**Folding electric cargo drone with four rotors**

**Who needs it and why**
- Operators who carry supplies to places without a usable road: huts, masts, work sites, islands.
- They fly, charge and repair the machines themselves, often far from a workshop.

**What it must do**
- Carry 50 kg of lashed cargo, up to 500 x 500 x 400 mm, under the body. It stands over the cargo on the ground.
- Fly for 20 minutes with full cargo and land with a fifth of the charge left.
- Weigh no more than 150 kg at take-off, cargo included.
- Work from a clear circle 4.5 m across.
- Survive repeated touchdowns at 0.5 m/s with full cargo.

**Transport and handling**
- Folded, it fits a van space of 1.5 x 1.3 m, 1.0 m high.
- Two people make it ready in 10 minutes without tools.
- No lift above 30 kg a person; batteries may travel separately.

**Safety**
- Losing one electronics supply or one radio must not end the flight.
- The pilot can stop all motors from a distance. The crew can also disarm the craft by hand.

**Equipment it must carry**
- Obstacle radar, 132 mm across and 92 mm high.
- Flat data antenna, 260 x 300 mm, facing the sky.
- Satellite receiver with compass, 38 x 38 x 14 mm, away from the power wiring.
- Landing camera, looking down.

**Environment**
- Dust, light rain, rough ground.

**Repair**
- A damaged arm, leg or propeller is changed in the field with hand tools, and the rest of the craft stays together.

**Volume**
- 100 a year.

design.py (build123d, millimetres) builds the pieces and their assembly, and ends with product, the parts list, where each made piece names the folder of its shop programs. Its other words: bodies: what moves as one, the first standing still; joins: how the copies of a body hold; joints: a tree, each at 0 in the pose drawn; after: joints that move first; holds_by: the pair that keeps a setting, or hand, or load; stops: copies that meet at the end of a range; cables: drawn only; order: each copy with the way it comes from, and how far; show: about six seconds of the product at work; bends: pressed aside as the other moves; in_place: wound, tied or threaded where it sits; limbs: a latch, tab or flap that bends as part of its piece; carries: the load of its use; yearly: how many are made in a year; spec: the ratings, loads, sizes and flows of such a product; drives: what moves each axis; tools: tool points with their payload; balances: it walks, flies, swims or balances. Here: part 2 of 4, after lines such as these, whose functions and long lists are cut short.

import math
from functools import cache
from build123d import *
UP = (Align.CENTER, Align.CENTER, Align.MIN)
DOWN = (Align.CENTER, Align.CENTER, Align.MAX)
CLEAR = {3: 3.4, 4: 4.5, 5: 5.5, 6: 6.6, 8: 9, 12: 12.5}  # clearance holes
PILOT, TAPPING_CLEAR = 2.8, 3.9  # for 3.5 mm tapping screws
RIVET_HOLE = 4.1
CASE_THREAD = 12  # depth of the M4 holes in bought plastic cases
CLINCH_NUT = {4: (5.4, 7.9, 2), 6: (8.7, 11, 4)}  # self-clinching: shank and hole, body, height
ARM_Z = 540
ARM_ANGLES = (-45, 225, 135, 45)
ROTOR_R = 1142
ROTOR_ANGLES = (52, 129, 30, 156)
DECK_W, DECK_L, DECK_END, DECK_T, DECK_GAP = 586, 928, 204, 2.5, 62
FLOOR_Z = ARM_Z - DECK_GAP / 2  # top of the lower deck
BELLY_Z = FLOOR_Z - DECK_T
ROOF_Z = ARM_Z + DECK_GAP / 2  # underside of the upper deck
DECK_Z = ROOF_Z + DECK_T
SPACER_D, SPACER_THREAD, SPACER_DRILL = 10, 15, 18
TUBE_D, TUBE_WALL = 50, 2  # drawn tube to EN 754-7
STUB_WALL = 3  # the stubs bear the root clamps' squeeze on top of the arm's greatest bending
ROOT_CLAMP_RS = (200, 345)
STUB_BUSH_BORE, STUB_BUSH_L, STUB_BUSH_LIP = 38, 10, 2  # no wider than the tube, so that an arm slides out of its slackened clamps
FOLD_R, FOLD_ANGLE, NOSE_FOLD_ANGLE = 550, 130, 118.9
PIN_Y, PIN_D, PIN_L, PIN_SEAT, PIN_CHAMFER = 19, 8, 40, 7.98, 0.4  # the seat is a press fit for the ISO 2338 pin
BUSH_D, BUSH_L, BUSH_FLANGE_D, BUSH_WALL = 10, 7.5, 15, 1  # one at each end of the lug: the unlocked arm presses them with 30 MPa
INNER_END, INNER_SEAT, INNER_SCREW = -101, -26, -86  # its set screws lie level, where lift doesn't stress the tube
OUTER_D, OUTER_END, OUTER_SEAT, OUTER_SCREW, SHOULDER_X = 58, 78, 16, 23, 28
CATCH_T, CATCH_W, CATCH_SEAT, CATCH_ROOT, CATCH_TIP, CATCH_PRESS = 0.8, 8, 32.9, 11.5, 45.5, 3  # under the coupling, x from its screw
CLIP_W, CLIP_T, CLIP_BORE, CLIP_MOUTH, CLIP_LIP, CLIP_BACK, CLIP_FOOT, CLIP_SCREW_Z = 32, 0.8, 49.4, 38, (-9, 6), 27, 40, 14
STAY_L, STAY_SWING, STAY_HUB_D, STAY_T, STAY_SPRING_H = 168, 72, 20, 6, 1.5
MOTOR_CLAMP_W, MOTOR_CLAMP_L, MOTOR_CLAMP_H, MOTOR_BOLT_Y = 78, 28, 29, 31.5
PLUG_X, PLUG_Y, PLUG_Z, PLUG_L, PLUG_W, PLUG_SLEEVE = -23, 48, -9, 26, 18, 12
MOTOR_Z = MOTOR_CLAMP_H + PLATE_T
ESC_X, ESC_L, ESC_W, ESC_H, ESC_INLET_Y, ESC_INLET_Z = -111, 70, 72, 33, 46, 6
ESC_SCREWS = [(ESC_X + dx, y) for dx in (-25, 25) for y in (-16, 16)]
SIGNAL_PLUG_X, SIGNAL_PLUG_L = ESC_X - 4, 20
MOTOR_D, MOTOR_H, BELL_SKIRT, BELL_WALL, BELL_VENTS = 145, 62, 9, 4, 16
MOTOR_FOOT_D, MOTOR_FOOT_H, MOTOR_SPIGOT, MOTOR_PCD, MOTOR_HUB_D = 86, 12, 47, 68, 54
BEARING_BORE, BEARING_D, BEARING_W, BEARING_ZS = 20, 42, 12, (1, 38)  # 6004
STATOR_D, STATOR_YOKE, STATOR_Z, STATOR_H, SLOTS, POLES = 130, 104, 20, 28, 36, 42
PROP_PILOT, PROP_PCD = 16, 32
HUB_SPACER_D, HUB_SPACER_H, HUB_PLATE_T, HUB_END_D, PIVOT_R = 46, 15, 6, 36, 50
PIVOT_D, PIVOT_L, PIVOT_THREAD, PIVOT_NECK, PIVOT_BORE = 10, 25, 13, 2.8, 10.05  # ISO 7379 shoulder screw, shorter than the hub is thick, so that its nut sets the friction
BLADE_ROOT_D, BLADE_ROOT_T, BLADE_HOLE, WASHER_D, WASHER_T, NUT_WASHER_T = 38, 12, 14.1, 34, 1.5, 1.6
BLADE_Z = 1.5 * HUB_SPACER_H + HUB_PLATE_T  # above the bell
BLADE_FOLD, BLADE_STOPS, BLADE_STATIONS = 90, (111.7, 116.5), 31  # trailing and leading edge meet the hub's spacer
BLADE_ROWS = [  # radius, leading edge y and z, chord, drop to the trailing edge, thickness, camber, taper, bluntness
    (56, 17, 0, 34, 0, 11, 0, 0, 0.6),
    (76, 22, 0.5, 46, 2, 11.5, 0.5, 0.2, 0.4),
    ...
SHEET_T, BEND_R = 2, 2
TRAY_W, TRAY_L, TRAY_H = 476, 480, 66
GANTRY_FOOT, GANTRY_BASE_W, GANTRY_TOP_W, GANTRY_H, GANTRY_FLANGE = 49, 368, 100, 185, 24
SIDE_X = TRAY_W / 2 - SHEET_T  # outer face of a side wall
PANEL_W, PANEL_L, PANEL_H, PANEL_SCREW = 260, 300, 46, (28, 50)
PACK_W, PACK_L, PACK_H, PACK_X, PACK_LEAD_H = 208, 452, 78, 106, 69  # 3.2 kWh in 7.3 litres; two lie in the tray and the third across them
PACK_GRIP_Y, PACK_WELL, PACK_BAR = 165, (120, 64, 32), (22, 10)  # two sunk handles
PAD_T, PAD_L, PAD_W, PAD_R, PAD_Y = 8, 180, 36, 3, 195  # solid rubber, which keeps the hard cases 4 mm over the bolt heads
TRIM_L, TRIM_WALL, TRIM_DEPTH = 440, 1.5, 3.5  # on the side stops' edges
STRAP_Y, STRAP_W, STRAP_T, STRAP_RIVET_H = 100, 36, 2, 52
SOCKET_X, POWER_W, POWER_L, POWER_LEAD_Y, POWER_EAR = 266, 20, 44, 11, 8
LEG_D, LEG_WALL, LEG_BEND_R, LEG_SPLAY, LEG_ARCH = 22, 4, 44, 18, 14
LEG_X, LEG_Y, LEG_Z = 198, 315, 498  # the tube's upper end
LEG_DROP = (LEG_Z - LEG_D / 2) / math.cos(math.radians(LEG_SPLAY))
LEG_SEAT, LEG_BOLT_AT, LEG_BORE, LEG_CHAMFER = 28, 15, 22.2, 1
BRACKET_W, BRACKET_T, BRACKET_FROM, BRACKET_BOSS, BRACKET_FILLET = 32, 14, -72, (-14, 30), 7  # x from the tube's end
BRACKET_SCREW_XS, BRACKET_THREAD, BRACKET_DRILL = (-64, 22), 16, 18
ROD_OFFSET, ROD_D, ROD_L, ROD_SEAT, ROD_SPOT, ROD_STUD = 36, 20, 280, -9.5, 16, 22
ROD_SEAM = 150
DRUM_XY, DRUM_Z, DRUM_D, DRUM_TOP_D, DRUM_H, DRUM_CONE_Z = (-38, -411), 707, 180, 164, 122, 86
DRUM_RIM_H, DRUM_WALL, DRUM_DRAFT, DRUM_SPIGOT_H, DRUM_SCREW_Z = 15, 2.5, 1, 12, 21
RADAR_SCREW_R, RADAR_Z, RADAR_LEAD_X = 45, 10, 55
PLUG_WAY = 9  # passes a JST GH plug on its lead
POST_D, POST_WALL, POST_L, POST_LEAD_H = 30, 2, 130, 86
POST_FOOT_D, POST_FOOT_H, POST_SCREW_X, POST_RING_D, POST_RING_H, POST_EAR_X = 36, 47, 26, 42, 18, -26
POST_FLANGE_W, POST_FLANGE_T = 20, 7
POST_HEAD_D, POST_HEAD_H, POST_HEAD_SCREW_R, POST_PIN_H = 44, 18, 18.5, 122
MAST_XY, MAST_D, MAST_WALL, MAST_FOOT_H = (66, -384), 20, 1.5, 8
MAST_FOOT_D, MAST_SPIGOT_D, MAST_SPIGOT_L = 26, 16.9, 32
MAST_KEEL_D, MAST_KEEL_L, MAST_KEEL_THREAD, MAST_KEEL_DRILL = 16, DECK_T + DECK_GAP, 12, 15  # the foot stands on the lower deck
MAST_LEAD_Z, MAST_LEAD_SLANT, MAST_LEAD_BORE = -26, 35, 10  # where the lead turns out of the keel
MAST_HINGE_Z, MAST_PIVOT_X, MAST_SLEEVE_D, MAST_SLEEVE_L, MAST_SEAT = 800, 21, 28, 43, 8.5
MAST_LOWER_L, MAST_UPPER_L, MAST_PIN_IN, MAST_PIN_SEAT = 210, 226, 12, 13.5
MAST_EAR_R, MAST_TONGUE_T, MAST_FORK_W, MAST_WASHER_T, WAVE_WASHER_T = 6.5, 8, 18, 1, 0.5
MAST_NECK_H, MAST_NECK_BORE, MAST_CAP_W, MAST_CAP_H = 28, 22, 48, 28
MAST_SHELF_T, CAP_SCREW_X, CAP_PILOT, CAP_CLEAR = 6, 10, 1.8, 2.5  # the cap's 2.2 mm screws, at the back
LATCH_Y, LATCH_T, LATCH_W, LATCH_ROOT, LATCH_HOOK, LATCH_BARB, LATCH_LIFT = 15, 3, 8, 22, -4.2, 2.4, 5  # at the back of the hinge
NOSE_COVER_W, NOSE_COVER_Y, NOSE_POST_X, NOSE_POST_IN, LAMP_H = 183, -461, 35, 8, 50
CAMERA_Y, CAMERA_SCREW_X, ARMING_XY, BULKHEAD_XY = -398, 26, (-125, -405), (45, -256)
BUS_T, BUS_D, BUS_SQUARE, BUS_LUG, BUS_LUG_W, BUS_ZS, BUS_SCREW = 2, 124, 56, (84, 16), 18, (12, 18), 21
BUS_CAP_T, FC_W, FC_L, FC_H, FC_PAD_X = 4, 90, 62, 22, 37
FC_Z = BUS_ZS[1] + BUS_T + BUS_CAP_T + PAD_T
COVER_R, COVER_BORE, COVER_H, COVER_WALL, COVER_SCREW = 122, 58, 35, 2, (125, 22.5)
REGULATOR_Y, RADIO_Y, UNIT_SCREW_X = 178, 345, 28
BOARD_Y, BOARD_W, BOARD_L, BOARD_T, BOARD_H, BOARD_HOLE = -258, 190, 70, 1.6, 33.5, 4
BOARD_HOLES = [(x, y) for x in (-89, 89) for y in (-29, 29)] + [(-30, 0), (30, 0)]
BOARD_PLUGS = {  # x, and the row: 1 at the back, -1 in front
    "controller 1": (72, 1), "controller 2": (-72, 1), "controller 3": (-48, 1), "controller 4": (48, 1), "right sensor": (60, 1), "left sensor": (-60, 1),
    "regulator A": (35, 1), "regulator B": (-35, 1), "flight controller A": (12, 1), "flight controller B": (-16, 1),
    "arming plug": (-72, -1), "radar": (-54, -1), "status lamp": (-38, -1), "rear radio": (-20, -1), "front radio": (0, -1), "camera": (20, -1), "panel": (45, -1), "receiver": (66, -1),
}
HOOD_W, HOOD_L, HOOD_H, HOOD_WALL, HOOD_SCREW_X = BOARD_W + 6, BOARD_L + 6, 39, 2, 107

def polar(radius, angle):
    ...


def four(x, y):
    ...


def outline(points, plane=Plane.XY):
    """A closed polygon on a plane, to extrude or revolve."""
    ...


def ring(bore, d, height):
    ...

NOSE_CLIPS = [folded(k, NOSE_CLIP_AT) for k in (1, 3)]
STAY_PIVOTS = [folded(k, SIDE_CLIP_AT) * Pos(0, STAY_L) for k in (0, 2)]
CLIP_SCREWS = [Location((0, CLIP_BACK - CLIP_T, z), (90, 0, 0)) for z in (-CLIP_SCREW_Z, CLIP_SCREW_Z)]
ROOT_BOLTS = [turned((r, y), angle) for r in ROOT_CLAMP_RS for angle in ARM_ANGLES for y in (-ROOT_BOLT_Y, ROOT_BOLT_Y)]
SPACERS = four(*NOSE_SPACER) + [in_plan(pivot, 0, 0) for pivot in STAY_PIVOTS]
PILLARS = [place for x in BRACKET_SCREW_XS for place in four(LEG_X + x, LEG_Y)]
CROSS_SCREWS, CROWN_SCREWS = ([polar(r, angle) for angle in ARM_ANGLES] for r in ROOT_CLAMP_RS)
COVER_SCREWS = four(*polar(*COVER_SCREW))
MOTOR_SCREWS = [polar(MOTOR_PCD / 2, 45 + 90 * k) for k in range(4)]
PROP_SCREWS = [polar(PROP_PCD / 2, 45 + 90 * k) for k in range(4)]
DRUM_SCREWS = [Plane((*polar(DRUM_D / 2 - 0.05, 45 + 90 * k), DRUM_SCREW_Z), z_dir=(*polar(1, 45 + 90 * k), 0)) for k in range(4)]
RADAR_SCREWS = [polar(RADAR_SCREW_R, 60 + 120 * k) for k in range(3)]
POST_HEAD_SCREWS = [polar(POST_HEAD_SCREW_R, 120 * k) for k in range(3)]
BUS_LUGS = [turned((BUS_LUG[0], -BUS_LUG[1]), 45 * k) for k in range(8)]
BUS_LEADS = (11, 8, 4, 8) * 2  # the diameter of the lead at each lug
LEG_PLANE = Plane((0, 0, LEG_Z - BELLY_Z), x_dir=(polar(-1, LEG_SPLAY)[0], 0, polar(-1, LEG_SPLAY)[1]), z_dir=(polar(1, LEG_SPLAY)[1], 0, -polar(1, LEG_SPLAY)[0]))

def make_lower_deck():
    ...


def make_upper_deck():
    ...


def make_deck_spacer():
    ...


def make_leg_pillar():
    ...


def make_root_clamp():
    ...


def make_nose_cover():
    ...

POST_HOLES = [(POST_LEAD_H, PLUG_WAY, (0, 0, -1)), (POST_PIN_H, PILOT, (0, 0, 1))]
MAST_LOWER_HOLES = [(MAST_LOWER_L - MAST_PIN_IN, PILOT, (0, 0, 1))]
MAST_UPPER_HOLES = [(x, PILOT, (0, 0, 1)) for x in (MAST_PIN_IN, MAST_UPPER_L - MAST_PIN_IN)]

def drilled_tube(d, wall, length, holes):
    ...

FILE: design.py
def blade_row(radius):
    """BLADE_ROWS at a radius, on a smooth curve that never overshoots them."""
    rows = BLADE_ROWS
    rates = [[(v - u) / (b[0] - a[0]) for u, v in zip(a, b)] for a, b in zip(rows, rows[1:])]
    slopes = [rates[0], *([2 * p * q / (p + q) if p * q > 0 else 0 for p, q in zip(a, b)] for a, b in zip(rates, rates[1:])), rates[-1]]
    k = sum(row[0] < radius for row in rows[1:-1])
    h = rows[k + 1][0] - rows[k][0]
    t = (radius - rows[k][0]) / h
    return [(1 + 2 * t) * (1 - t) ** 2 * a + t * (1 - t) ** 2 * h * p + t * t * (3 - 2 * t) * b + t * t * (t - 1) * h * q for a, b, p, q in zip(rows[k], rows[k + 1], slopes[k], slopes[k + 1])]


def blade_sections(hand):
    """The upper and lower curve of each aerofoil, from leading to trailing edge, x from the pivot. hand: 1 turns anticlockwise."""
    sections, first, last, steps = [], BLADE_ROWS[0][0], BLADE_ROWS[-1][0], 12
    for k in range(BLADE_STATIONS):
        radius, y, z, chord, drop, thickness, camber, taper, blunt = blade_row(first + (last - first) * (k / (BLADE_STATIONS - 1)) ** 1.5)
        turns = [math.pi * i / steps for i in range(steps + 1)]
        depths = [round(math.sin(t), 9) ** (1 - blunt) * (1 + taper * math.cos(t)) for t in turns]
        curves = []
        for side in (1, -1):
            points = []
            for t, depth in zip(turns, depths):
                s = (1 - math.cos(t)) / 2
                skin = side * thickness / 2 * depth / max(depths)
                points.append(Vector(radius - PIVOT_R, hand * (y - s * chord), z - s * drop + 4 * camber * s * (1 - s) + skin))
            curves.append(Edge.make_spline(points, parameters=list(range(steps + 1))))
        sections.append(curves)
    return sections


def blade(hand):
    with BuildPart() as part:
        loft([Face(Wire(curves)) for curves in blade_sections(hand)])
        Cylinder(BLADE_ROOT_D / 2, BLADE_ROOT_T)
        Cylinder(BLADE_HOLE / 2, BLADE_ROOT_T, mode=Mode.SUBTRACT)
    return part.part


def make_blade_ccw():
    return blade(1)


def make_blade_cw():
    return blade(-1)


# ---------------------------------------------------------------- legs

def leg_path():
    """The leg frame's centre line as (straight, bend) pairs, from one upper end."""
    rise = math.radians(LEG_ARCH)
    first = LEG_DROP - LEG_BEND_R
    skid = (LEG_Y - LEG_BEND_R * (1 + 2 * math.sin(rise))) / math.cos(rise)
    return [(first, 90 + LEG_ARCH), (skid, -2 * LEG_ARCH), (skid, 90 + LEG_ARCH), (first, 0)]


def make_leg_frame():
    """Bent in the xy plane: both ends on the x axis, the feet toward -y."""
    with BuildPart() as leg:
        with BuildLine() as path:
            point, heading = Vector(-LEG_Y, 0), Vector(0, -1)
            for straight, bend in leg_path():
                point = Line(point, point + heading * straight) @ 1
                if bend:
                    arc = JernArc(point, heading, LEG_BEND_R, bend)
                    point, heading = arc @ 1, arc % 1
        with BuildSketch(Plane.XZ):
            with Locations((-LEG_Y, 0)):
                Circle(LEG_D / 2)
                Circle(LEG_D / 2 - LEG_WALL, mode=Mode.SUBTRACT)
        sweep(path=path.line)
        with Locations(*[Location((s * LEG_Y, -LEG_BOLT_AT, 0), (0, 90, 0)) for s in (-1, 1)]):
            Cylinder(CLEAR[5] / 2, LEG_D + 2, mode=Mode.SUBTRACT)
    return leg.part


def bracket_profile():
    """The bracket from the front: a flange under the deck and a boss that ends square to the leg."""
    mouth = LEG_PLANE.from_local_coords((0, 0, LEG_SEAT))
    boss = [(x, mouth.Z + (x - mouth.X) * math.tan(math.radians(LEG_SPLAY))) for x in BRACKET_BOSS]
    with BuildSketch() as profile:
        Polygon((BRACKET_FROM, 0), (BRACKET_FROM, -BRACKET_T), (BRACKET_BOSS[0], -BRACKET_T), *boss, (BRACKET_BOSS[1], 0), align=None)
        fillet(profile.vertices().filter_by(lambda v: v.Y < -1 and not (v.X == BRACKET_BOSS[0] and v.Y == -BRACKET_T)), 2)
        fillet(profile.vertices().sort_by_distance((BRACKET_BOSS[0], -BRACKET_T))[0], BRACKET_FILLET)
    return profile.sketch


def make_leg_bracket():
    """Two bolts through both decks take the leg's moment."""
    with BuildPart() as bracket:
        extrude(Plane.XZ * bracket_profile(), BRACKET_W / 2, both=True)
        with Locations(LEG_PLANE):
            Cylinder(LEG_BORE / 2, LEG_SEAT + 1, align=UP, mode=Mode.SUBTRACT)
            with Locations((0, 0, LEG_SEAT - LEG_CHAMFER - 1)):
                Cone(LEG_BORE / 2 - 1, LEG_BORE / 2 + LEG_CHAMFER + 1, LEG_CHAMFER + 2, align=UP, mode=Mode.SUBTRACT)
            with Locations((ROD_OFFSET, 0, ROD_SEAT)):
                Cylinder(ROD_SPOT / 2, 10, align=UP, mode=Mode.SUBTRACT)
                Cylinder(10 / 2, ROD_STUD, align=DOWN, mode=Mode.SUBTRACT)
            with Locations(Location((0, 0, LEG_BOLT_AT), (90, 0, 0))):
                Cylinder(CLEAR[5] / 2, BRACKET_W, mode=Mode.SUBTRACT)
        with Locations(*[(x, 0) for x in BRACKET_SCREW_XS]):
            Cylinder(5 / 2, BRACKET_THREAD, align=DOWN, mode=Mode.SUBTRACT)
            Cylinder(4.2 / 2, BRACKET_DRILL, align=DOWN, mode=Mode.SUBTRACT)
    return bracket.part


# ---------------------------------------------------------------- drum and mast

FROM_BACK = Rot(0, 0, -45)  # the mast's screws enter from behind, beside the latch


def screw_seat(height, seat):
    """The room for a tapping screw that enters a sleeve from -x, its head at the radius seat."""
    with BuildPart() as room:
        with Locations(Plane((-seat, 0, height), z_dir=(-1, 0, 0))):
            Cylinder(TAPPING_CLEAR / 2, seat, align=DOWN)
            Cylinder(3.6, 10, align=UP)
    return room.part


def make_post():
    return drilled_tube(POST_D, POST_WALL, POST_L, POST_HOLES)


def make_post_foot():
    with BuildPart() as foot:
        with BuildSketch():
            SlotCenterToCenter(2 * POST_SCREW_X, POST_FLANGE_W)
            with Locations((-POST_SCREW_X, 0), (POST_SCREW_X, 0)):
                Circle(CLEAR[4] / 2, mode=Mode.SUBTRACT)
        extrude(amount=POST_FLANGE_T)
        Cylinder(POST_FOOT_D / 2 + 1, POST_FOOT_H - POST_RING_H, align=UP)
        Cylinder(POST_FOOT_D / 2, POST_FOOT_H, align=UP)
        Cylinder((POST_D + 0.1) / 2, POST_FOOT_H, align=UP, mode=Mode.SUBTRACT)
        with Locations((0, 0, POST_FOOT_H)):
            Box(POST_RING_D, 2, POST_RING_H + 12, align=DOWN, mode=Mode.SUBTRACT)
    return foot.part


def make_post_ring():
    """Slit ring that squeezes the foot onto the post."""
    with BuildPart() as ring:
        with BuildSketch():
            Circle(POST_RING_D / 2)
            with Locations((POST_EAR_X + 2, 0)):
                RectangleRounded(16, 14, 1.5)
            Circle((POST_FOOT_D + 0.05) / 2, mode=Mode.SUBTRACT)
            Rectangle(POST_RING_D, 2, align=(Align.MAX, Align.CENTER), mode=Mode.SUBTRACT)
        extrude(amount=POST_RING_H)
        with Locations(Location((POST_EAR_X, 0, POST_RING_H / 2), (90, 0, 0))):
            Cylinder(CLEAR[4] / 2, 20, mode=Mode.SUBTRACT)
    return ring.part


POST_HEAD_Z = DRUM_Z - POST_HEAD_H - DECK_Z  # above the deck


def make_post_head():
    with BuildPart() as head:
        Cylinder(POST_HEAD_D / 2, POST_HEAD_H, align=UP)
        chamfer(head.edges().sort_by(Axis.Z)[0], 1.5)
        Cylinder((POST_D + 0.3) / 2, POST_L - POST_HEAD_Z, align=UP, mode=Mode.SUBTRACT)
        with Locations(*[(x, y, POST_HEAD_H) for x, y in POST_HEAD_SCREWS]):
            Cylinder(PILOT / 2, 12, align=DOWN, mode=Mode.SUBTRACT)
        add(screw_seat(POST_PIN_H - POST_HEAD_Z, POST_D / 2 + 3.5), mode=Mode.SUBTRACT)
    return head.part


def make_drum_base():
    r, spigot, top = DRUM_D / 2, DRUM_D / 2 - DRUM_WALL - 0.5, DRUM_RIM_H + DRUM_SPIGOT_H
    section = [(0, 0), (r - 6, 0), (r + 1.5, 8), (r + 1.5, DRUM_RIM_H), (spigot, DRUM_RIM_H), (spigot, top - 1), (spigot - 1, top), (spigot - 2.5, top), (spigot - 2.5, 8), (r - 10, 4), (0, 4)]
    with BuildPart() as base:
        revolve(outline(section, Plane.XZ), Axis.Z)
        with Locations((0, 0, 3)), PolarLocations(spigot - 7.5, 4, 45):
            Box(12, 9, top - 4, align=UP)
        with Locations(*DRUM_SCREWS):
            Cylinder(PILOT / 2, 14.5, align=DOWN, mode=Mode.SUBTRACT)
        with Locations(*RADAR_SCREWS):
            Cylinder(7, RADAR_Z, align=UP)
        for d, places in ((CLEAR[4], RADAR_SCREWS), (TAPPING_CLEAR, POST_HEAD_SCREWS), (PLUG_WAY, [(RADAR_LEAD_X, 0)])):
            with Locations(*places):
                Cylinder(d / 2, RADAR_Z, align=UP, mode=Mode.SUBTRACT)
    return base.part


def drum_shell():
    r, top, w = DRUM_D / 2, DRUM_TOP_D / 2, DRUM_WALL
    shoulder = r - (DRUM_CONE_Z - DRUM_RIM_H) * math.tan(math.radians(DRUM_DRAFT))
    section = [(0, DRUM_H), (top, DRUM_H), (shoulder, DRUM_CONE_Z), (r, DRUM_RIM_H), (r - w, DRUM_RIM_H), (shoulder - w, DRUM_CONE_Z), (top - w + 0.4, DRUM_H - w), (0, DRUM_H - w)]
    with BuildPart() as shell:
        with BuildSketch(Plane.XZ) as half:
            Polygon(*section, align=None)
            for corner, radius in ((section[1], 4), (section[-2], 4 - w)):
                fillet(half.vertices().sort_by_distance(corner)[0], radius)
        revolve(axis=Axis.Z)
    return shell.part


def make_drum_cover():
    with BuildPart() as cover:
        add(drum_shell())
        with Locations(*DRUM_SCREWS):
            Cylinder(TAPPING_CLEAR / 2, 4 * DRUM_WALL, mode=Mode.SUBTRACT)
    return cover.part


MAST_FOOT_TOP = MAST_FOOT_H + MAST_SPIGOT_L
MAST_SPIGOT = [  # (z, radius), from the top
    (MAST_FOOT_TOP, MAST_SPIGOT_D / 2 - 1), (MAST_FOOT_TOP - 1, MAST_SPIGOT_D / 2), (MAST_FOOT_H, MAST_SPIGOT_D / 2),
    (MAST_FOOT_H, MAST_FOOT_D / 2 - 2), (MAST_FOOT_H - 2, MAST_FOOT_D / 2), (0, MAST_FOOT_D / 2),
]
MAST_KEEL = [(-MAST_KEEL_L, MAST_KEEL_D / 2 - 0.5), (0.5 - MAST_KEEL_L, MAST_KEEL_D / 2), (0, MAST_KEEL_D / 2)]
MAST_LEAD = Plane((0, 0, MAST_LEAD_Z), z_dir=(0, *polar(1, MAST_LEAD_SLANT - 90)))


def make_mast_foot():
    """Passes through the upper deck and is screwed to the lower one, so that both take a push on the mast."""
    with BuildPart() as foot:
        revolve(outline([(r, z) for z, r in [(MAST_FOOT_TOP, 0), *MAST_SPIGOT, *MAST_KEEL[::-1], (-MAST_KEEL_L, 0)]], Plane.XZ), Axis.Z)
        with Locations((0, 0, MAST_LEAD_Z - MAST_LEAD_BORE / 2)):
            Cylinder(MAST_LEAD_BORE / 2, 2 * MAST_FOOT_TOP, align=UP, mode=Mode.SUBTRACT)
        with Locations(MAST_LEAD):
            Cylinder(PLUG_WAY / 2, 2 * MAST_KEEL_D, align=UP, mode=Mode.SUBTRACT)
        with Locations((0, 0, -MAST_KEEL_L)):
            Cylinder(6 / 2, MAST_KEEL_THREAD, align=UP, mode=Mode.SUBTRACT)
            Cylinder(5 / 2, MAST_KEEL_DRILL, align=UP, mode=Mode.SUBTRACT)
    return foot.part


def make_mast_lower_tube():
    return drilled_tube(MAST_D, MAST_WALL, MAST_LOWER_L, MAST_LOWER_HOLES)


def make_mast_upper_tube():
    return drilled_tube(MAST_D, MAST_WALL, MAST_UPPER_L, MAST_UPPER_HOLES)


def mast_sleeve(way):
    """Half of the mast's hinge without its ears: up (1) or down (-1) from the joint face."""
    r, bore = MAST_SLEEVE_D / 2, (MAST_D + 0.3) / 2
    section = [(5, 0), (r, 0), (r, MAST_SLEEVE_L - 14), (r - 1.5, MAST_SLEEVE_L - 12), (r - 1.5, MAST_SLEEVE_L), (bore + 0.5, MAST_SLEEVE_L), (bore, MAST_SLEEVE_L - 0.5), (bore, MAST_SEAT), (5, MAST_SEAT)]
    with BuildPart() as sleeve:
        revolve(outline([(x, way * z) for x, z in section], Plane.XZ), Axis.Z)
        add(FROM_BACK * screw_seat(way * (MAST_SEAT + MAST_PIN_IN), MAST_PIN_SEAT), mode=Mode.SUBTRACT)
    return sleeve.part


def make_mast_fork():
    with BuildPart() as fork:
        add(mast_sleeve(-1))
        with BuildSketch(*[Plane.XZ.offset(y) for y in (-MAST_FORK_W / 2, MAST_TONGUE_T / 2 + 0.05)]):
            Polygon((10, -0.5), (MAST_PIVOT_X, -0.5), (MAST_PIVOT_X + 5, -4), (10, -22), align=None)
            with Locations((MAST_PIVOT_X, 0)):
                Circle(MAST_EAR_R)
                Circle(4.2 / 2, mode=Mode.SUBTRACT)
        extrude(amount=(MAST_FORK_W - MAST_TONGUE_T) / 2 - 0.05)
        with Locations((0, LATCH_Y, LATCH_HOOK + 0.2)):
            Box(LATCH_W + 6, 2 * LATCH_BARB + 0.6, 6, align=DOWN, mode=Mode.SUBTRACT)
    return fork.part


def make_mast_tongue():
    """Its latch hooks into the fork's sleeve when the mast stands, and its heel lands on it when the mast lies flat."""
    heel = MAST_SLEEVE_D / 2 - MAST_PIVOT_X
    with BuildPart() as tongue:
        add(mast_sleeve(1))
        with BuildSketch(Plane.XZ):
            Polygon((11, 0.5), (MAST_PIVOT_X, 0.5), (MAST_PIVOT_X, heel), (MAST_PIVOT_X + 10, heel), (MAST_PIVOT_X + 10, -2), (11, 22), align=None)
            with Locations((MAST_PIVOT_X, 0)):
                Circle(MAST_EAR_R)
                Circle(4.2 / 2, mode=Mode.SUBTRACT)
        extrude(amount=MAST_TONGUE_T / 2, both=True)
        with Locations((0, LATCH_Y, 0)):
            Box(LATCH_W + 6, 2 * LATCH_BARB + 0.6, LATCH_ROOT, align=UP, mode=Mode.SUBTRACT)
        tail = LATCH_HOOK - 5.5
        latch = [
            (-3, LATCH_ROOT + 7), (LATCH_T, LATCH_ROOT + 3), (LATCH_T, tail), (LATCH_T + 3, tail - 7), (3, tail - 7), (0, tail),
            (-LATCH_BARB, LATCH_HOOK - 1.2), (-LATCH_BARB, LATCH_HOOK), (0, LATCH_HOOK), (0, LATCH_ROOT), (-3, LATCH_ROOT + 1),
        ]
        extrude(outline([(LATCH_Y + y, z) for y, z in latch], Plane.YZ), LATCH_W / 2, both=True)
    return tongue.part


CAP_SCREWS = [Location((x, MAST_CAP_W / 2, MAST_SHELF_T / 2), (-90, 0, 0)) for x in (-CAP_SCREW_X, CAP_SCREW_X)]


def make_mast_head():
    """The neck on the tube, with the shelf for the satellite receiver at z = 0."""
    bore, seat, way = (MAST_D + 0.3) / 2, MAST_NECK_BORE - MAST_NECK_H, MAST_LEAD_BORE / 2
    with BuildPart() as head:
        revolve(outline([(way, 0), (20, 0), (17.5, -MAST_NECK_H), (bore + 0.5, -MAST_NECK_H), (bore, 0.5 - MAST_NECK_H), (bore, seat), (way, seat)], Plane.XZ), Axis.Z)
        with BuildSketch():
            RectangleRounded(MAST_CAP_W - 4.3, MAST_CAP_W - 4.3, 3.9)
            Circle(way, mode=Mode.SUBTRACT)
        extrude(amount=MAST_SHELF_T)
        with Locations(*CAP_SCREWS):
            Cylinder(CAP_PILOT / 2, 9, align=DOWN, mode=Mode.SUBTRACT)
        add(FROM_BACK * screw_seat(seat - MAST_PIN_IN, MAST_PIN_SEAT), mode=Mode.SUBTRACT)
    return head.part


def make_mast_cap():
    with BuildPart() as cap:
        with BuildSketch():
            RectangleRounded(MAST_CAP_W, MAST_CAP_W, 6)
        extrude(amount=MAST_CAP_H)
        fillet(cap.edges().group_by(Axis.Z)[-1], 3)
        for inset, depth, radius in ((4, MAST_SHELF_T, 4), (6, MAST_CAP_H - 2.5, 3)):
            with BuildSketch():
                RectangleRounded(MAST_CAP_W - inset, MAST_CAP_W - inset, radius)
            extrude(amount=depth, mode=Mode.SUBTRACT)
        with Locations(*CAP_SCREWS):
            Cylinder(CAP_CLEAR / 2, 3, align=DOWN, mode=Mode.SUBTRACT)
    return cap.part


# ---------------------------------------------------------------- power hub and signal board

def make_bus_plate():
    """One pole of the supply: four lugs for the arms, two for the packs, two for the regulators. The other pole is the same plate turned over."""
    with BuildPart() as plate:
        with BuildSketch():
            Circle(BUS_D / 2)
            with PolarLocations(0, 8), Locations((BUS_LUG[0] - 20, -BUS_LUG[1])):
                SlotCenterToCenter(40, BUS_LUG_W)
            RectangleRounded(BUS_SQUARE + 0.4, BUS_SQUARE + 0.4, 6.2, mode=Mode.SUBTRACT)
            with Locations(*BUS_LUGS):
                Circle(CLINCH_NUT[6][0] / 2, mode=Mode.SUBTRACT)
        extrude(amount=BUS_T)
    return plate.part


def make_bus_base():
    """Insulates the bus plates from the deck and keys them on its square."""
    with BuildPart() as base:
        Cylinder(COVER_R - COVER_WALL - 1, 2, align=UP)
        Cylinder(BUS_D / 2 - 6, BUS_ZS[0], align=UP)
        with Locations((0, 0, 2)):
            Cylinder(BUS_D / 2 - 10, BUS_ZS[0], align=UP, mode=Mode.SUBTRACT)
        with BuildSketch():
            RectangleRounded(BUS_SQUARE, BUS_SQUARE, 6)
        extrude(amount=BUS_ZS[1] + BUS_T - 0.3)
        with Locations((0, 0, 2)):
            Cylinder(BUS_SCREW + 2, BUS_ZS[1], align=UP, mode=Mode.SUBTRACT)
        with Locations(*four(BUS_SCREW, BUS_SCREW)):
            Cylinder(CLEAR[4] / 2, BUS_ZS[1] + BUS_T, align=UP, mode=Mode.SUBTRACT)
    return base.part


def make_bus_spacer():
    with BuildPart() as spacer:
        with BuildSketch():
            Circle(BUS_D / 2 + 2)
            RectangleRounded(BUS_SQUARE + 0.5, BUS_SQUARE + 0.5, 6.2, mode=Mode.SUBTRACT)
        extrude(amount=BUS_ZS[1] - BUS_ZS[0] - BUS_T)
    return spacer.part


def make_bus_cap():
    """Clamps the stack and carries the flight controller."""
    with BuildPart() as cap:
        with BuildSketch():
            Circle(BUS_D / 2 + 2)
            with Locations(*four(BUS_SCREW, BUS_SCREW)):
                Circle(CLEAR[4] / 2, mode=Mode.SUBTRACT)
        extrude(amount=BUS_CAP_T)
    return cap.part


def make_bus_cover():
    """Half of the ring that shuts in the lugs and terminals. It comes out through the hatch, and its slots open downward."""
    w, cap = COVER_WALL, FC_Z - PAD_T + 0.2
    section = [(COVER_BORE, cap), (COVER_BORE, COVER_H), (COVER_R - 1, COVER_H), (COVER_R, COVER_H - 1), (COVER_R, 0), (COVER_R - w, 0), (COVER_R - w, COVER_H - w), (COVER_BORE + w, COVER_H - w), (COVER_BORE + w, cap)]
    with BuildPart() as cover:
        revolve(outline(section, Plane.XZ), Axis.Z, 180)
        with Locations(*COVER_SCREWS[:2]):
            Cylinder(4.5, 15, align=UP)
            Cylinder(PILOT / 2, 13, align=UP, mode=Mode.SUBTRACT)
        for side, z in zip((-1, 1), BUS_ZS):
            for k, d in enumerate(BUS_LEADS):
                with Locations(Rot(0, 0, 45 * k) * Pos(COVER_R - w, side * BUS_LUG[1])):
                    Box(10, d + 1, z + BUS_T + d + 1, align=UP, mode=Mode.SUBTRACT)
    return cover.part


def make_board_hood():
    """The board hangs in it with its plugs down, over a window in the lower deck. The leads go up into its notches, which the lid shuts."""
    with BuildPart() as hood:
        with BuildSketch(Plane.XY.offset(-DECK_T)):
            RectangleRounded(HOOD_W, HOOD_L, 3)
        extrude(amount=HOOD_H + DECK_T)
        with BuildSketch():
            SlotCenterToCenter(2 * HOOD_SCREW_X, 12)
        extrude(amount=15)
        with Locations((0, 0, HOOD_H - HOOD_WALL)):
            Box(HOOD_W - 2 * HOOD_WALL, HOOD_L - 2 * HOOD_WALL, HOOD_H + DECK_T, align=DOWN, mode=Mode.SUBTRACT)
        with Locations(*[(x, y, BOARD_H) for x, y in BOARD_HOLES]):
            Cylinder(4.5, 11, align=UP)
            Cylinder(PILOT / 2, 9, align=UP, mode=Mode.SUBTRACT)
        with Locations((-HOOD_SCREW_X, 0), (HOOD_SCREW_X, 0)):
            Cylinder(PILOT / 2, 13, align=UP, mode=Mode.SUBTRACT)
        with Locations(*[(x, row * HOOD_L / 2, 4) for x, row in BOARD_PLUGS.values()]):
            Box(5.4, 3 * HOOD_WALL, 8, align=DOWN, mode=Mode.SUBTRACT)
    return hood.part


def make_signal_board():
    with BuildPart() as board:
        with BuildSketch():
            Rectangle(BOARD_W, BOARD_L)
            with Locations(*BOARD_HOLES):
                Circle(BOARD_HOLE / 2, mode=Mode.SUBTRACT)
        extrude(amount=BOARD_T)
    return board.part


# ---------------------------------------------------------------- bought units

def make_motor_base():
    low, high = BEARING_ZS[0] + BEARING_W, BEARING_ZS[1]
    seat, top = BEARING_D / 2, high + BEARING_W
    section = [
        (seat, -3), (MOTOR_SPIGOT / 2 - 0.5, -3), (MOTOR_SPIGOT / 2, -2.5), (MOTOR_SPIGOT / 2, 0), (MOTOR_FOOT_D / 2, 0), (MOTOR_FOOT_D / 2, MOTOR_FOOT_H), (MOTOR_HUB_D / 2, MOTOR_FOOT_H),
        (MOTOR_HUB_D / 2, top), (seat, top), (seat, high), (seat - 3, high), (seat - 3, low), (seat, low),
    ]
    with BuildPart() as base:
        revolve(outline(section, Plane.XZ), Axis.Z)
        with Locations(*MOTOR_SCREWS):
            Cylinder(6 / 2, MOTOR_FOOT_H, align=UP, mode=Mode.SUBTRACT)
    return base.part


@cache
def stator_teeth():
    with BuildSketch(Plane.XY.offset(STATOR_Z)) as teeth:
        with PolarLocations(0, SLOTS):
            root, tip = STATOR_YOKE / 2 - 2, STATOR_D / 2
            Polygon((root, -2), (tip - 2, -2), (tip - 0.2, -4.4), (tip - 0.2, 4.4), (tip - 2, 2), (root, 2), align=None)
    return teeth.sketch


def make_motor_stator():
    with BuildPart() as stator:
        with BuildSketch(Plane.XY.offset(STATOR_Z)):
            Circle(STATOR_YOKE / 2)
            Circle(MOTOR_HUB_D / 2, mode=Mode.SUBTRACT)
            with PolarLocations((STATOR_YOKE + MOTOR_HUB_D) / 4 - 1, 9):
                Circle(8, mode=Mode.SUBTRACT)
        extrude(amount=STATOR_H)
        extrude(stator_teeth(), STATOR_H)
    return stator.part


def make_motor_windings():
    with BuildPart() as windings:
        with BuildSketch(Plane.XY.offset(STATOR_Z - 4)):
            Circle(STATOR_D / 2 - 2.5)
            Circle(STATOR_YOKE / 2 + 0.5, mode=Mode.SUBTRACT)
            with PolarLocations(STATOR_D / 2, SLOTS, 180 / SLOTS):
                Rectangle(22, 1, mode=Mode.SUBTRACT)
        extrude(amount=STATOR_H + 8)
        extrude(stator_teeth(), STATOR_H, mode=Mode.SUBTRACT)
    return windings.part


def make_motor_magnets():
    outer = MOTOR_D / 2 - BELL_WALL
    with BuildPart() as magnets:
        with BuildSketch(Plane.XY.offset(STATOR_Z - 1)):
            Circle(outer)
            Circle(STATOR_D / 2 + 0.6, mode=Mode.SUBTRACT)
            with PolarLocations(STATOR_D / 2, POLES):
                Rectangle(5, 1.5, mode=Mode.SUBTRACT)
        extrude(amount=STATOR_H + 2)
    return magnets.part

def make_motor_bell():
    r, shaft, low, high = MOTOR_D / 2, BEARING_BORE / 2, BEARING_ZS[0], BEARING_ZS[1] + BEARING_W
    pilot, top = PROP_PILOT / 2, MOTOR_H + 2 * (HUB_SPACER_H + HUB_PLATE_T)
    section = [
        (0, low - 3), (shaft + 3, low - 3), (shaft + 3, low), (shaft, low), (shaft, high), (shaft + 3, high), (shaft + 3, high + 2), (HUB_SPACER_D / 2, high + 2),
        (HUB_SPACER_D / 2 + 4, MOTOR_H - BELL_WALL), (r - BELL_WALL, MOTOR_H - BELL_WALL), (r - BELL_WALL, BELL_SKIRT), (r - 1.5, BELL_SKIRT), (r, BELL_SKIRT + 1.5),
        (r, MOTOR_H - 2), (r - 3, MOTOR_H), (pilot, MOTOR_H), (pilot, top - 1), (pilot - 1, top), (0, top),
    ]
    with BuildPart() as bell:
        revolve(outline(section, Plane.XZ), Axis.Z)
        with Locations((0, 0, MOTOR_H - 9)), PolarLocations(r - 2, BELL_VENTS):
            Box(10, 18, 6, mode=Mode.SUBTRACT)
        with Locations(*[(x, y, MOTOR_H) for x, y in PROP_SCREWS]):
            Cylinder(5 / 2, 10, align=DOWN, mode=Mode.SUBTRACT)
    return bell.part


def make_bearing_inner_ring():
    return ring(BEARING_BORE, 27, BEARING_W)


def make_bearing_outer_ring():  # with its balls and seals
    return ring(27.1, BEARING_D, BEARING_W)


def make_speed_controller():
    with BuildPart() as case:
        with BuildSketch():
            with Locations((ESC_X, 0)):
                RectangleRounded(ESC_L, ESC_W, 6)
        extrude(amount=ESC_H)
        chamfer(case.edges().group_by(Axis.Z)[-1], 2.5)
        with BuildSketch(Plane.XY.offset(ESC_INLET_Z)):
            with Locations((ESC_X + 5, 0)):
                RectangleRounded(40, 2 * ESC_INLET_Y + 12, 5)
        extrude(amount=18)
        with Locations((ESC_X + ESC_L / 2, 0, ESC_H)), GridLocations(1, 7, 1, 8):
            Box(36, 3, 4, align=DOWN, mode=Mode.SUBTRACT)
        with Locations(*ESC_SCREWS):
            Cylinder(4 / 2, 9, align=UP, mode=Mode.SUBTRACT)
    return case.part


def make_controller_lamp():
    with BuildPart() as lens:
        with BuildSketch(Plane.YZ.offset(ESC_X - ESC_L / 2)):
            with Locations((0, ESC_H / 2 - 1)):
                RectangleRounded(58, 27, 2)
        extrude(amount=-1.5)
    return lens.part


def make_signal_plug():
    """The arm's signal lead ends in it, under the controller's inlet."""
    with BuildPart() as plug:
        revolve(outline([(0, 0), (4.5, 0), (4.5, -8), (3.5, -9), (3.5, -SIGNAL_PLUG_L + 2), (2.5, -SIGNAL_PLUG_L), (0, -SIGNAL_PLUG_L)], Plane.XZ), Axis.Z)
    return plug.part


def make_power_plug():
    height = MOTOR_CLAMP_H + PLUG_Z
    with BuildPart() as plug:
        Box(PLUG_L, PLUG_W, height + 11, align=UP)
        fillet(plug.edges().filter_by(Axis.X).group_by(Axis.Z)[-1], 6)
        with Locations((0, 0, height)):
            Cylinder(6.5, PLUG_L + 2 * PLUG_SLEEVE, rotation=(0, 90, 0))
        Cylinder(4 / 2, CASE_THREAD, align=UP, mode=Mode.SUBTRACT)
    return plug.part


def cased_unit(length, width, height, fins, screws=()):
    with BuildPart() as case:
        with BuildSketch():
            RectangleRounded(length, width, 4)
        extrude(amount=height)
        if fins:
            with Locations((0, 0, height)), GridLocations(6, 1, fins, 1):
                Box(3, width, 4, align=DOWN, mode=Mode.SUBTRACT)
        for x, y in screws:
            with Locations((x, y)):
                Cylinder(4 / 2, 8, align=UP, mode=Mode.SUBTRACT)
    return case.part


UNIT_HOLES = [(-UNIT_SCREW_X, 0), (UNIT_SCREW_X, 0)]


def make_flight_controller():
    return cased_unit(FC_W, FC_L, FC_H, 13)


def make_regulator():
    return cased_unit(72, 36, 24, 10, UNIT_HOLES)


def make_radio():
    return cased_unit(84, 50, 20, 12, UNIT_HOLES)


def make_satellite_receiver():
    return cased_unit(38, 38, 14, 0)


def make_radar():
    with BuildPart() as radar:
        Cylinder(66, 30, align=UP)
        Cylinder(58, 92, align=UP)
        fillet(radar.edges().sort_by(Axis.Z)[-1], 10)
        with Locations(*RADAR_SCREWS):
            Cylinder(4 / 2, CASE_THREAD, align=UP, mode=Mode.SUBTRACT)
    return radar.part


def make_panel_antenna():
    with BuildPart() as panel:
        for z, inset in ((10, 70), (PANEL_H - 20, 0), (PANEL_H, 4)):
            with BuildSketch(Plane.XY.offset(z)):
                RectangleRounded(PANEL_W - inset, PANEL_L - inset, 8)
        loft(ruled=True)
        Box(2 * PANEL_SCREW[0] + 20, 2 * PANEL_SCREW[1] + 20, 10, align=UP)
        with Locations(*four(*PANEL_SCREW)):
            Cylinder(4 / 2, CASE_THREAD, align=UP, mode=Mode.SUBTRACT)
    return panel.part


def make_rod_antenna():
    seam = [(ROD_D / 2, ROD_SEAM - 1), (ROD_D / 2 - 0.8, ROD_SEAM), (ROD_D / 2, ROD_SEAM + 1)]
    with BuildPart() as rod:
        with BuildSketch(Plane.XZ) as half:
            Polygon((0, -ROD_STUD), (5, -ROD_STUD), (5, 0), (7.5, 0), (7.5, 10), (ROD_D / 2, 14), *seam, (ROD_D / 2, ROD_L), (0, ROD_L), align=None)
            fillet(half.vertices().filter_by(lambda v: v.X > 1 and v.Y > ROD_L - 1), 6)
        revolve(axis=Axis.Z)
    return rod.part


def make_landing_camera():
    with BuildPart() as camera:
        with BuildSketch():
            RectangleRounded(2 * CAMERA_SCREW_X + 18, 40, 8)
        extrude(amount=-20)
        with Locations((0, 0, -37)):
            Sphere(27)
        with Locations((0, 0, -61)):
            Cylinder(9, 6, align=DOWN, mode=Mode.SUBTRACT)
        Cylinder(4, 6, align=UP)
        with Locations((-CAMERA_SCREW_X, 0), (CAMERA_SCREW_X, 0)):
            Cylinder(4 / 2, CASE_THREAD, align=DOWN, mode=Mode.SUBTRACT)
    return camera.part


def make_status_lamp():
    with BuildPart() as lamp:
        with BuildSketch(Plane.XZ):
            RectangleRounded(30, 12, 3)
        extrude(amount=4)
        Box(40, 8, 18, align=(Align.CENTER, Align.MIN, Align.CENTER))
    return lamp.part


def make_bulkhead_plug():
    """A round socket with its plug in, on an M12 stud."""
    section = [(0, -11), (6, -11), (6, 0), (10, 0), (10, 14), (7, 16), (7, 30), (9, 31), (9, 42), (4, 45), (0, 45)]
    with BuildPart() as plug:
        revolve(outline(section, Plane.XZ), Axis.Z)
    return plug.part


def make_battery():
    with BuildPart() as pack:
        Box(PACK_W, PACK_L, PACK_H, align=UP)
        fillet(pack.edges().filter_by(Axis.Z), 8)
        chamfer(pack.edges().group_by(Axis.Z)[0], 2)
        with BuildSketch(Plane.XY.offset(PACK_H)), Locations((0, -PACK_GRIP_Y), (0, PACK_GRIP_Y)):
            RectangleRounded(*PACK_WELL[:2], 10)
        extrude(amount=-PACK_WELL[2], mode=Mode.SUBTRACT)
        with BuildSketch(Plane.YZ), Locations(*[(y, PACK_H - PACK_BAR[1] / 2 - 1) for y in (-PACK_GRIP_Y, PACK_GRIP_Y)]):
            SlotOverall(*PACK_BAR)
        extrude(amount=PACK_WELL[0] / 2 + 1, both=True)
    return pack.part


def make_edge_trim():
    """A channel along x over a sheet's edge, which is at y = 0."""
    with BuildPart() as trim:
        with BuildSketch(Plane.YZ) as section:
            with Locations((-TRIM_WALL, 0)):
                Rectangle(TRIM_WALL + TRIM_DEPTH, SHEET_T + 2 * TRIM_WALL, align=(Align.MIN, Align.CENTER))
            fillet(section.vertices().group_by(Axis.X)[0], TRIM_WALL)
            Rectangle(TRIM_DEPTH, SHEET_T, align=(Align.MIN, Align.CENTER), mode=Mode.SUBTRACT)
        extrude(amount=TRIM_L / 2, both=True)
    return trim.part


def make_battery_strap():
    """Webbing over the three packs, with its cam buckle and the free tail."""
    top, t = PAD_T + 2 * PACK_H, STRAP_T
    inner = [(SIDE_X, STRAP_RIVET_H - 10), (SIDE_X, TRAY_H), (PACK_X + PACK_W / 2, PAD_T + PACK_H), (PACK_W / 2, top)]
    outer = [(x + t / 3, z + t) for x, z in inner[:1:-1]] + [(SIDE_X + t, TRAY_H + t / 2), (SIDE_X + t, STRAP_RIVET_H - 10)]
    slope = Plane((PACK_W / 2, 0, top), x_dir=(inner[2][0] - PACK_W / 2, 0, -PACK_H), z_dir=(PACK_H, 0, inner[2][0] - PACK_W / 2))
    with BuildPart() as strap:
        with BuildSketch(Plane.XZ):
            Polygon(*inner, *[(-x, z) for x, z in reversed(outer + inner)], *outer, align=None)
        extrude(amount=STRAP_W / 2, both=True)
        with Locations(slope), Locations((30, 0, 1)):
            Box(44, STRAP_W + 8, 13, align=UP)
        with BuildSketch(slope.location * Plane.XZ.location):
            with BuildLine():
                ThreePointArc((46, 10), (110, 22), (162, 9))
                Line((162, 9), (161, 7))
                ThreePointArc((161, 7), (110, 20), (46, 8))
                Line((46, 8), (46, 10))
            make_face()
        extrude(amount=STRAP_W / 2, both=True)
        with Locations(*[Location((s * SIDE_X, 0, STRAP_RIVET_H), (0, 90, 0)) for s in (-1, 1)]):
            Cylinder(RIVET_HOLE / 2, 3 * t, mode=Mode.SUBTRACT)
    return strap.part


def make_battery_socket(ways):
    ear = ways * POWER_L / 2 + POWER_EAR
    with BuildPart() as socket:
        with BuildSketch():
            RectangleRounded(POWER_W + 4, 2 * ear + 14, 5)
            with Locations((0, -ear), (0, ear)):
                Circle(CLEAR[4] / 2, mode=Mode.SUBTRACT)
        extrude(amount=4)
        with BuildSketch(Plane.XY.offset(-5)):
            RectangleRounded(POWER_W, ways * POWER_L, 3)
        extrude(amount=21)
    return socket.part


def make_battery_plug():
    return cased_unit(POWER_W, POWER_L - 1, 22, 0)


@cache
def make_ring_terminal(tube, bore, length):
    with BuildPart() as lug:
        with BuildSketch():
            SlotCenterPoint((4, 0), (0, 0), 12)
            Circle(6.4 / 2, mode=Mode.SUBTRACT)
        extrude(amount=2)
        with BuildSketch(Plane.YZ.offset(10)):
            with Locations((0, tube / 2 + 0.2)):
                Circle(tube / 2)
        extrude(amount=length - 10)
        with Locations(Location((length, 0, tube / 2 + 0.2), (0, -90, 0))):
            Cylinder(bore / 2, length - 14.5, align=UP, mode=Mode.SUBTRACT)
    return lug.part


def make_grommet():
    neck, lip = CLEAR[12] / 2, CLEAR[12] / 2 + 2
    with BuildPart() as grommet:
        revolve(outline([(3.5, -2), (neck - 0.5, -2), (neck + 0.6, 0), (neck, 0), (neck, DECK_T), (lip, DECK_T), (lip - 1, DECK_T + 1.5), (3.5, DECK_T + 1.5)], Plane.XZ), Axis.Z)
    return grommet.part


def make_cable_bush():
    with BuildPart() as bush:
        add(ring(5.5, PLUG_WAY + 3, 1.5))
        with Locations((0, 0, -4)):
            add(ring(5.5, PLUG_WAY, 4))
    return bush.part


def make_cable_sleeve():
    return ring(4.2, PLUG_WAY, 14)


def make_stub_bush():
    r, bore = TUBE_D / 2 - STUB_WALL - 0.1, STUB_BUSH_BORE / 2
    section = [(-STUB_BUSH_LIP, bore), (-STUB_BUSH_LIP, TUBE_D / 2 - 0.5), (0, TUBE_D / 2 - 0.5), (0, r), (STUB_BUSH_L - 1, r), (STUB_BUSH_L, r - 0.5), (STUB_BUSH_L, r - 1.5), (0, bore)]
    with BuildPart() as bush:
        revolve(outline(section), Axis.X)
    return bush.part


def make_arm_clip():
    """Round a tube along x, open toward -y. It takes about 50 N to pull the tube out."""
    r, t, heel, mouth = CLIP_BORE / 2, CLIP_T, 78, 180 - math.degrees(math.asin(CLIP_MOUTH / CLIP_BORE))
    inner = Vector(polar(r, mouth))
    outer, lip = inner + (0, 1.2 * t), inner + CLIP_LIP
    with BuildPart() as clip:
        with BuildSketch(Plane.YZ):
            with BuildLine():
                Polyline((CLIP_BACK - t, 0), (CLIP_BACK - t, CLIP_FOOT / 2 - t), polar(r, heel))
                RadiusArc(polar(r, heel), inner, -r)
                Polyline(inner, lip, lip + polar(t, 56), outer)
                RadiusArc(outer, polar(r + t, heel), r + t)
                Polyline(polar(r + t, heel), (CLIP_BACK, CLIP_FOOT / 2 - 0.2), (CLIP_BACK, 0), (CLIP_BACK - t, 0))
            make_face()
            mirror(about=Plane.XZ)
        extrude(amount=CLIP_W / 2, both=True)
        with Locations(*CLIP_SCREWS):
            Cylinder(TAPPING_CLEAR / 2, t, align=DOWN, mode=Mode.SUBTRACT)
    return clip.part


def make_lashing_eye():  # DIN 580 M8
    with BuildPart() as eye:
        revolve(outline([(0, -13), (3.3, -13), (4, -12.3), (4, 0), (10, 0), (10, 2.7), (2, 6), (0, 6)], Plane.XZ), Axis.Z)
        with Locations(Location((0, 0, 18), (90, 0, 0))):
            Torus(14, 3.9)
    return eye.part


# ---------------------------------------------------------------- standard parts

BUTTON_HEAD = {4: (7.6, 2.2, 2.5), 5: (9.5, 2.75, 3), 6: (10.5, 3.3, 4)}  # ISO 7380: diameter, height, key
CAP_HEAD = {4: (7, 3), 5: (8.5, 4), 6: (10, 5)}  # ISO 4762: diameter, key
LOCK_NUT = {4: (7, 3.2, 5), 5: (8, 4.7, 6.2), 6: (10, 5.2, 7), 8: (13, 6.8, 9.2)}  # ISO 10511: across flats, hexagon, overall


def screw(d, length, head, key):
    """A socket screw from the half section of its head, which starts on the shank and ends at the top."""
    tip, top = 0.12 * min(d, 5), head[-1][1]
    with BuildPart() as part:
        revolve(outline([(0, -length), (d / 2 - tip, -length), (d / 2, tip - length), *head, (0, top)], Plane.XZ), Axis.Z)
        with BuildSketch(Plane.XY.offset(top)):
            RegularPolygon(key / 2, 6, major_radius=False)
        extrude(amount=-0.35 * d, mode=Mode.SUBTRACT)
    return part.part


@cache
def make_button_screw(d, length):
    head, height, key = BUTTON_HEAD[d]
    return screw(d, length, [(d / 2, 0), (head / 2, 0), (head / 2, 0.15 * height), (0.42 * head, 0.6 * height), (0.26 * head, height)], key)


@cache
def make_cap_screw(d, length):
    head, key = CAP_HEAD[d]
    return screw(d, length, [(d / 2, 0), (head / 2, 0), (head / 2, 0.9 * d), (0.45 * head, d)], key)


@cache
def make_countersunk_screw(d, length):
    return screw(d, length, [(d / 2, -0.62 * d), (1.12 * d, 0)], {4: 2.5, 6: 4}[d])


def make_clamp_bolt():
    with BuildPart() as bolt:
        with BuildSketch():
            RegularPolygon(10 / 2, 6, major_radius=False)
        extrude(amount=4)
        Cylinder(6 / 2, 75, align=DOWN)
        chamfer(bolt.edges().sort_by(Axis.Z)[0], 0.6)
    return bolt.part


def make_set_screw():
    return screw(5, 8, [(2.5, 0)], 2.5)


@cache
def make_tapping_screw(length, d=3.5):
    head = [(0.5, 0), (0.95, 0), (0.95, 0.48), (0.63, 0.83), (0, 0.83)]  # in diameters
    with BuildPart() as part:
        revolve(outline([(0, -length), (0.1 * d, -length), (d / 2, 0.8 * d - length), *[(r * d, z * d) for r, z in head]], Plane.XZ), Axis.Z)
        with Locations((0, 0, head[-1][1] * d)), PolarLocations(0, 2, angular_range=180):
            Box(d, 0.23 * d, 0.43 * d, align=DOWN, mode=Mode.SUBTRACT)
    return part.part


def make_blade_bolt():  # ISO 7379
    r, end = PIVOT_D / 2, -PIVOT_L - PIVOT_THREAD
    shank = [(0, end), (3.3, end), (4, end + 0.7), (4, -PIVOT_L - PIVOT_NECK), (3.1, -PIVOT_L - PIVOT_NECK), (3.1, -PIVOT_L), (r - 0.3, -PIVOT_L), (r, 0.3 - PIVOT_L), (r, 0)]
    with BuildPart() as bolt:
        revolve(outline([*shank, (8, 0), (8, 6.4), (7.4, 7), (0, 7)], Plane.XZ), Axis.Z)
        with BuildSketch(Plane.XY.offset(7)):
            RegularPolygon(5 / 2, 6, major_radius=False)
        extrude(amount=-4.2, mode=Mode.SUBTRACT)
    return bolt.part


@cache
def make_clinch_nut(d):
    shank, body, height = CLINCH_NUT[d]
    with BuildPart() as nut:
        revolve(outline([(d / 2, -0.9), (shank / 2, -0.9), (shank / 2, 0), (body / 2, 0), (body / 2, height), (d / 2, height)], Plane.XZ), Axis.Z)
    return nut.part


def hexagon(d, flats, height, crown=0):
    with BuildPart() as nut:
        with BuildSketch():
            RegularPolygon(flats / 2, 6, major_radius=False)
        extrude(amount=height)
        if crown:
            Cylinder(0.46 * flats, crown, align=UP)
        Cylinder(d / 2, max(height, crown), align=UP, mode=Mode.SUBTRACT)
    return nut.part


@cache
def make_lock_nut(d):
    return hexagon(d, *LOCK_NUT[d])


def make_panel_nut():
    return hexagon(12, 18, 6)


def make_nut_washer():
    return ring(8.4, 16, NUT_WASHER_T)


def make_mast_washer():
    return ring(4.3, 12, MAST_WASHER_T)


def make_wave_washer():  # pressed flat
    return ring(4.3, 9, WAVE_WASHER_T)


def make_stay_washer():  # the room that its waves take
    return ring(SPACER_D + 0.5, STAY_HUB_D - 1, STAY_SPRING_H)


def make_wing_nut():
    with BuildPart() as nut:
        Cone(4, 3.2, 5.2, align=UP)
        extrude(outline([(-3, 1.9), (3, 1.9), (10, 8), (8, 10.4), (2.6, 5), (-2.6, 5), (-8, 10.4), (-10, 8)], Plane.XZ), 0.8, both=True)
        Cylinder(4 / 2, 5.2, align=UP, mode=Mode.SUBTRACT)
    return nut.part


def make_rivet():  # as set, through two sheets
    grip, r, h = 2 * SHEET_T, 3.5, 2.4
    with BuildPart() as rivet:
        with BuildSketch(Plane.XZ):
            with BuildLine():
                ThreePointArc((0, h), (2.1, 0.74 * h), (r, 0))
                Polyline((r, 0), (2, 0), (2, -grip), (r, -grip))
                ThreePointArc((r, -grip), (2.1, -grip - 0.74 * h), (0, -grip - h))
                Line((0, -grip - h), (0, h))
            make_face()
        revolve(axis=Axis.Z)
    return rivet.part


def make_hinge_pin():
    with BuildPart() as pin:
        Cylinder(PIN_D / 2, PIN_L, align=UP)
        chamfer(pin.edges().filter_by(GeomType.CIRCLE), 0.8)
    return pin.part


def make_hinge_bush():
    """Its flange stands on z = 0."""
    bore, r, low = PIN_D / 2 + 0.02, BUSH_D / 2, BUSH_WALL - BUSH_L
    section = [(bore, low), (r - 0.2, low), (r, low + 0.6), (r, 0), (BUSH_FLANGE_D / 2, 0), (BUSH_FLANGE_D / 2, BUSH_WALL), (bore + 0.6, BUSH_WALL), (bore, BUSH_WALL - 0.6)]
    with BuildPart() as bush:
        revolve(outline(section, Plane.XZ), Axis.Z)
    return bush.part


# ---------------------------------------------------------------- places

FLIP = Rot(180, 0, 0)
ARMS = [Pos(0, 0, ARM_Z) * Rot(0, 0, angle) for angle in ARM_ANGLES]
FOLDS = [arm * Pos(FOLD_R, 0, 0) for arm in ARMS]
TIPS = [arm * Pos(ROTOR_R, 0, 0) for arm in ARMS]
MOTORS = [tip * Pos(0, 0, MOTOR_Z) for tip in TIPS]
ROTORS = [motor * Rot(0, 0, spin - angle) for motor, spin, angle in zip(MOTORS, ROTOR_ANGLES, ARM_ANGLES)]
HUBS = [rotor * Pos(0, 0, MOTOR_H) for rotor in ROTORS]
BLADES = [hub * Rot(0, 0, half) * Pos(PIVOT_R, 0, BLADE_Z) for hub in HUBS for half in (0, 180)]
HUB_TOP = 2 * (HUB_SPACER_H + HUB_PLATE_T)
HALF_TURNS = [Rot(0, 0, 0), Rot(0, 0, 180)]
HANDLES = [turn * Pos(DECK_W / 2, 0, FLOOR_Z) * Rot(90, 0, 0) for turn in HALF_TURNS]
STAYS = [pivot * Rot(0, 0, -STAY_SWING) for pivot in STAY_PIVOTS]
CLIPS = [STAYS[0] * Pos(0, -STAY_L), NOSE_CLIPS[0], STAYS[1] * Pos(0, -STAY_L), NOSE_CLIPS[1]]
CATCHES = [fold * Pos(INNER_SCREW, 0, -CATCH_SEAT) * FLIP for fold in FOLDS]
SET_SCREWS = [Pos(x, 0, 0) * Rot(angle, 0, 0) for x, angle in ((INNER_SCREW, 90), (INNER_SCREW, 270), (OUTER_SCREW, 0), (OUTER_SCREW, 180))]
END_WALLS = [turn * Location(Plane((0, -TRAY_L / 2, DECK_Z), x_dir=(-1, 0, 0), z_dir=(0, 1, 0))) for turn in HALF_TURNS]
SIDE_WALLS = [turn * Location(Plane((-SIDE_X, 0, DECK_Z), x_dir=(0, 1, 0), z_dir=(1, 0, 0))) for turn in HALF_TURNS]
BRIDGE_Z = DECK_Z + GANTRY_H + SHEET_T
PACKS = [(PACK_X, 0, DECK_Z + PAD_T), (-PACK_X, 0, DECK_Z + PAD_T), (0, 0, DECK_Z + PAD_T + PACK_H)]
PACK_PLUGS = [(SOCKET_X, -POWER_L / 2), (-SOCKET_X, 0), (SOCKET_X, POWER_L / 2)]
BOARD = Pos(0, BOARD_Y, FLOOR_Z + BOARD_H) * FLIP
BRACKETS = [turn * Pos(LEG_X, y, BELLY_Z) for turn in HALF_TURNS for y in (LEG_Y, -LEG_Y)]
LEG_TOPS = [bracket * Location(LEG_PLANE) for bracket in BRACKETS]
LEGS = [turn * Location(Plane((LEG_X, 0, LEG_Z), x_dir=(0, 1, 0), z_dir=-LEG_PLANE.x_dir)) for turn in HALF_TURNS]
LEG_BOLTS = [top * Pos(0, 0, LEG_BOLT_AT) * Rot(-90 * s, 0, 0) for top, s in zip(LEG_TOPS, (1, -1, 1, -1))]
POST = Pos(*DRUM_XY, DECK_Z)
POST_RING = POST * Pos(0, 0, POST_FOOT_H - POST_RING_H)
POST_BOLT = POST_RING * Pos(POST_EAR_X, 0, POST_RING_H / 2) * Rot(90, 0, 0)
DRUM = Pos(*DRUM_XY, DRUM_Z)
MAST = Pos(*MAST_XY, MAST_HINGE_Z)
MAST_BOLT = MAST * Pos(MAST_PIVOT_X, 0, 0) * Rot(90, 0, 0)
MAST_CHEEKS = [MAST_BOLT * side * Pos(0, 0, MAST_FORK_W / 2) for side in (Rot(), FLIP)]
MAST_TOP = MAST * Pos(0, 0, MAST_SEAT + MAST_UPPER_L + MAST_NECK_H - MAST_NECK_BORE)
UPRIGHT = Rot(0, -90, 0)  # stands a tube up, its +z wall toward -x
BUS = Pos(0, 0, FLOOR_Z)
# The seat of each terminal: plus plate, then minus plate; even ones face packs and regulators, odd ones the arms
LUGS = [BUS * Rot(0, 0, 45 * k) * Pos(BUS_LUG[0], s * BUS_LUG[1], z + BUS_T) for s, z in zip((-1, 1), BUS_ZS) for k in range(8)]


def above(places, z):
    return [Pos(x, y, z) for x, y in places]


def below(places, z):
    return [Pos(x, y, z) * FLIP for x, y in places]


def lugs(*numbers):
    return [LUGS[8 * pole + k] for pole in (0, 1) for k in numbers]


if __name__ == "__main__":
    rivet, power_plug, bulkhead_plug, bus_plate = make_rivet(), make_power_plug(), make_bulkhead_plug(), make_bus_plate()

    def copies(piece, places):
        return [place * piece for place in places]

    def on(frames, *places):
        return [frame * place for frame in frames for place in places]

    assembly = Compound(children=[
        Pos(0, 0, BELLY_Z) * make_lower_deck(),  # Lower deck-1
        Pos(0, 0, ROOF_Z) * make_upper_deck(),  # Upper deck-1
        *copies(make_deck_spacer(), above(SPACERS, FLOOR_Z)),  # Deck spacer
        *copies(make_leg_pillar(), above(PILLARS, FLOOR_Z)),  # Leg pillar
        *copies(make_button_screw(5, 12), below(CROSS_SCREWS, BELLY_Z) + above(CROSS_SCREWS, DECK_Z)),  # Cross screw
        *copies(make_button_screw(5, 8), below(CROWN_SCREWS, BELLY_Z) + above(CROWN_SCREWS, DECK_Z)),  # Crown screw
        *copies(make_cap_screw(5, 75), above(PILLARS, DECK_Z)),  # Spacer bolt
        *copies(make_button_screw(5, 16), below(SPACERS, BELLY_Z) + above(SPACERS, DECK_Z)),  # Spacer screw
        *copies(make_root_clamp(), on(ARMS, *[Pos(r, 0, 0) * half for half in (FLIP, Rot()) for r in ROOT_CLAMP_RS])),  # Root clamp
        *copies(make_clamp_bolt(), above(ROOT_BOLTS, DECK_Z)),  # Clamp bolt
        *copies(make_lock_nut(6), below(ROOT_BOLTS, BELLY_Z)),  # Clamp nut
        Pos(0, NOSE_COVER_Y, FLOOR_Z) * make_nose_cover(),  # Nose cover-1
        Pos(0, NOSE_COVER_Y + 3, FLOOR_Z + LAMP_H) * make_status_lamp(),  # Status lamp-1
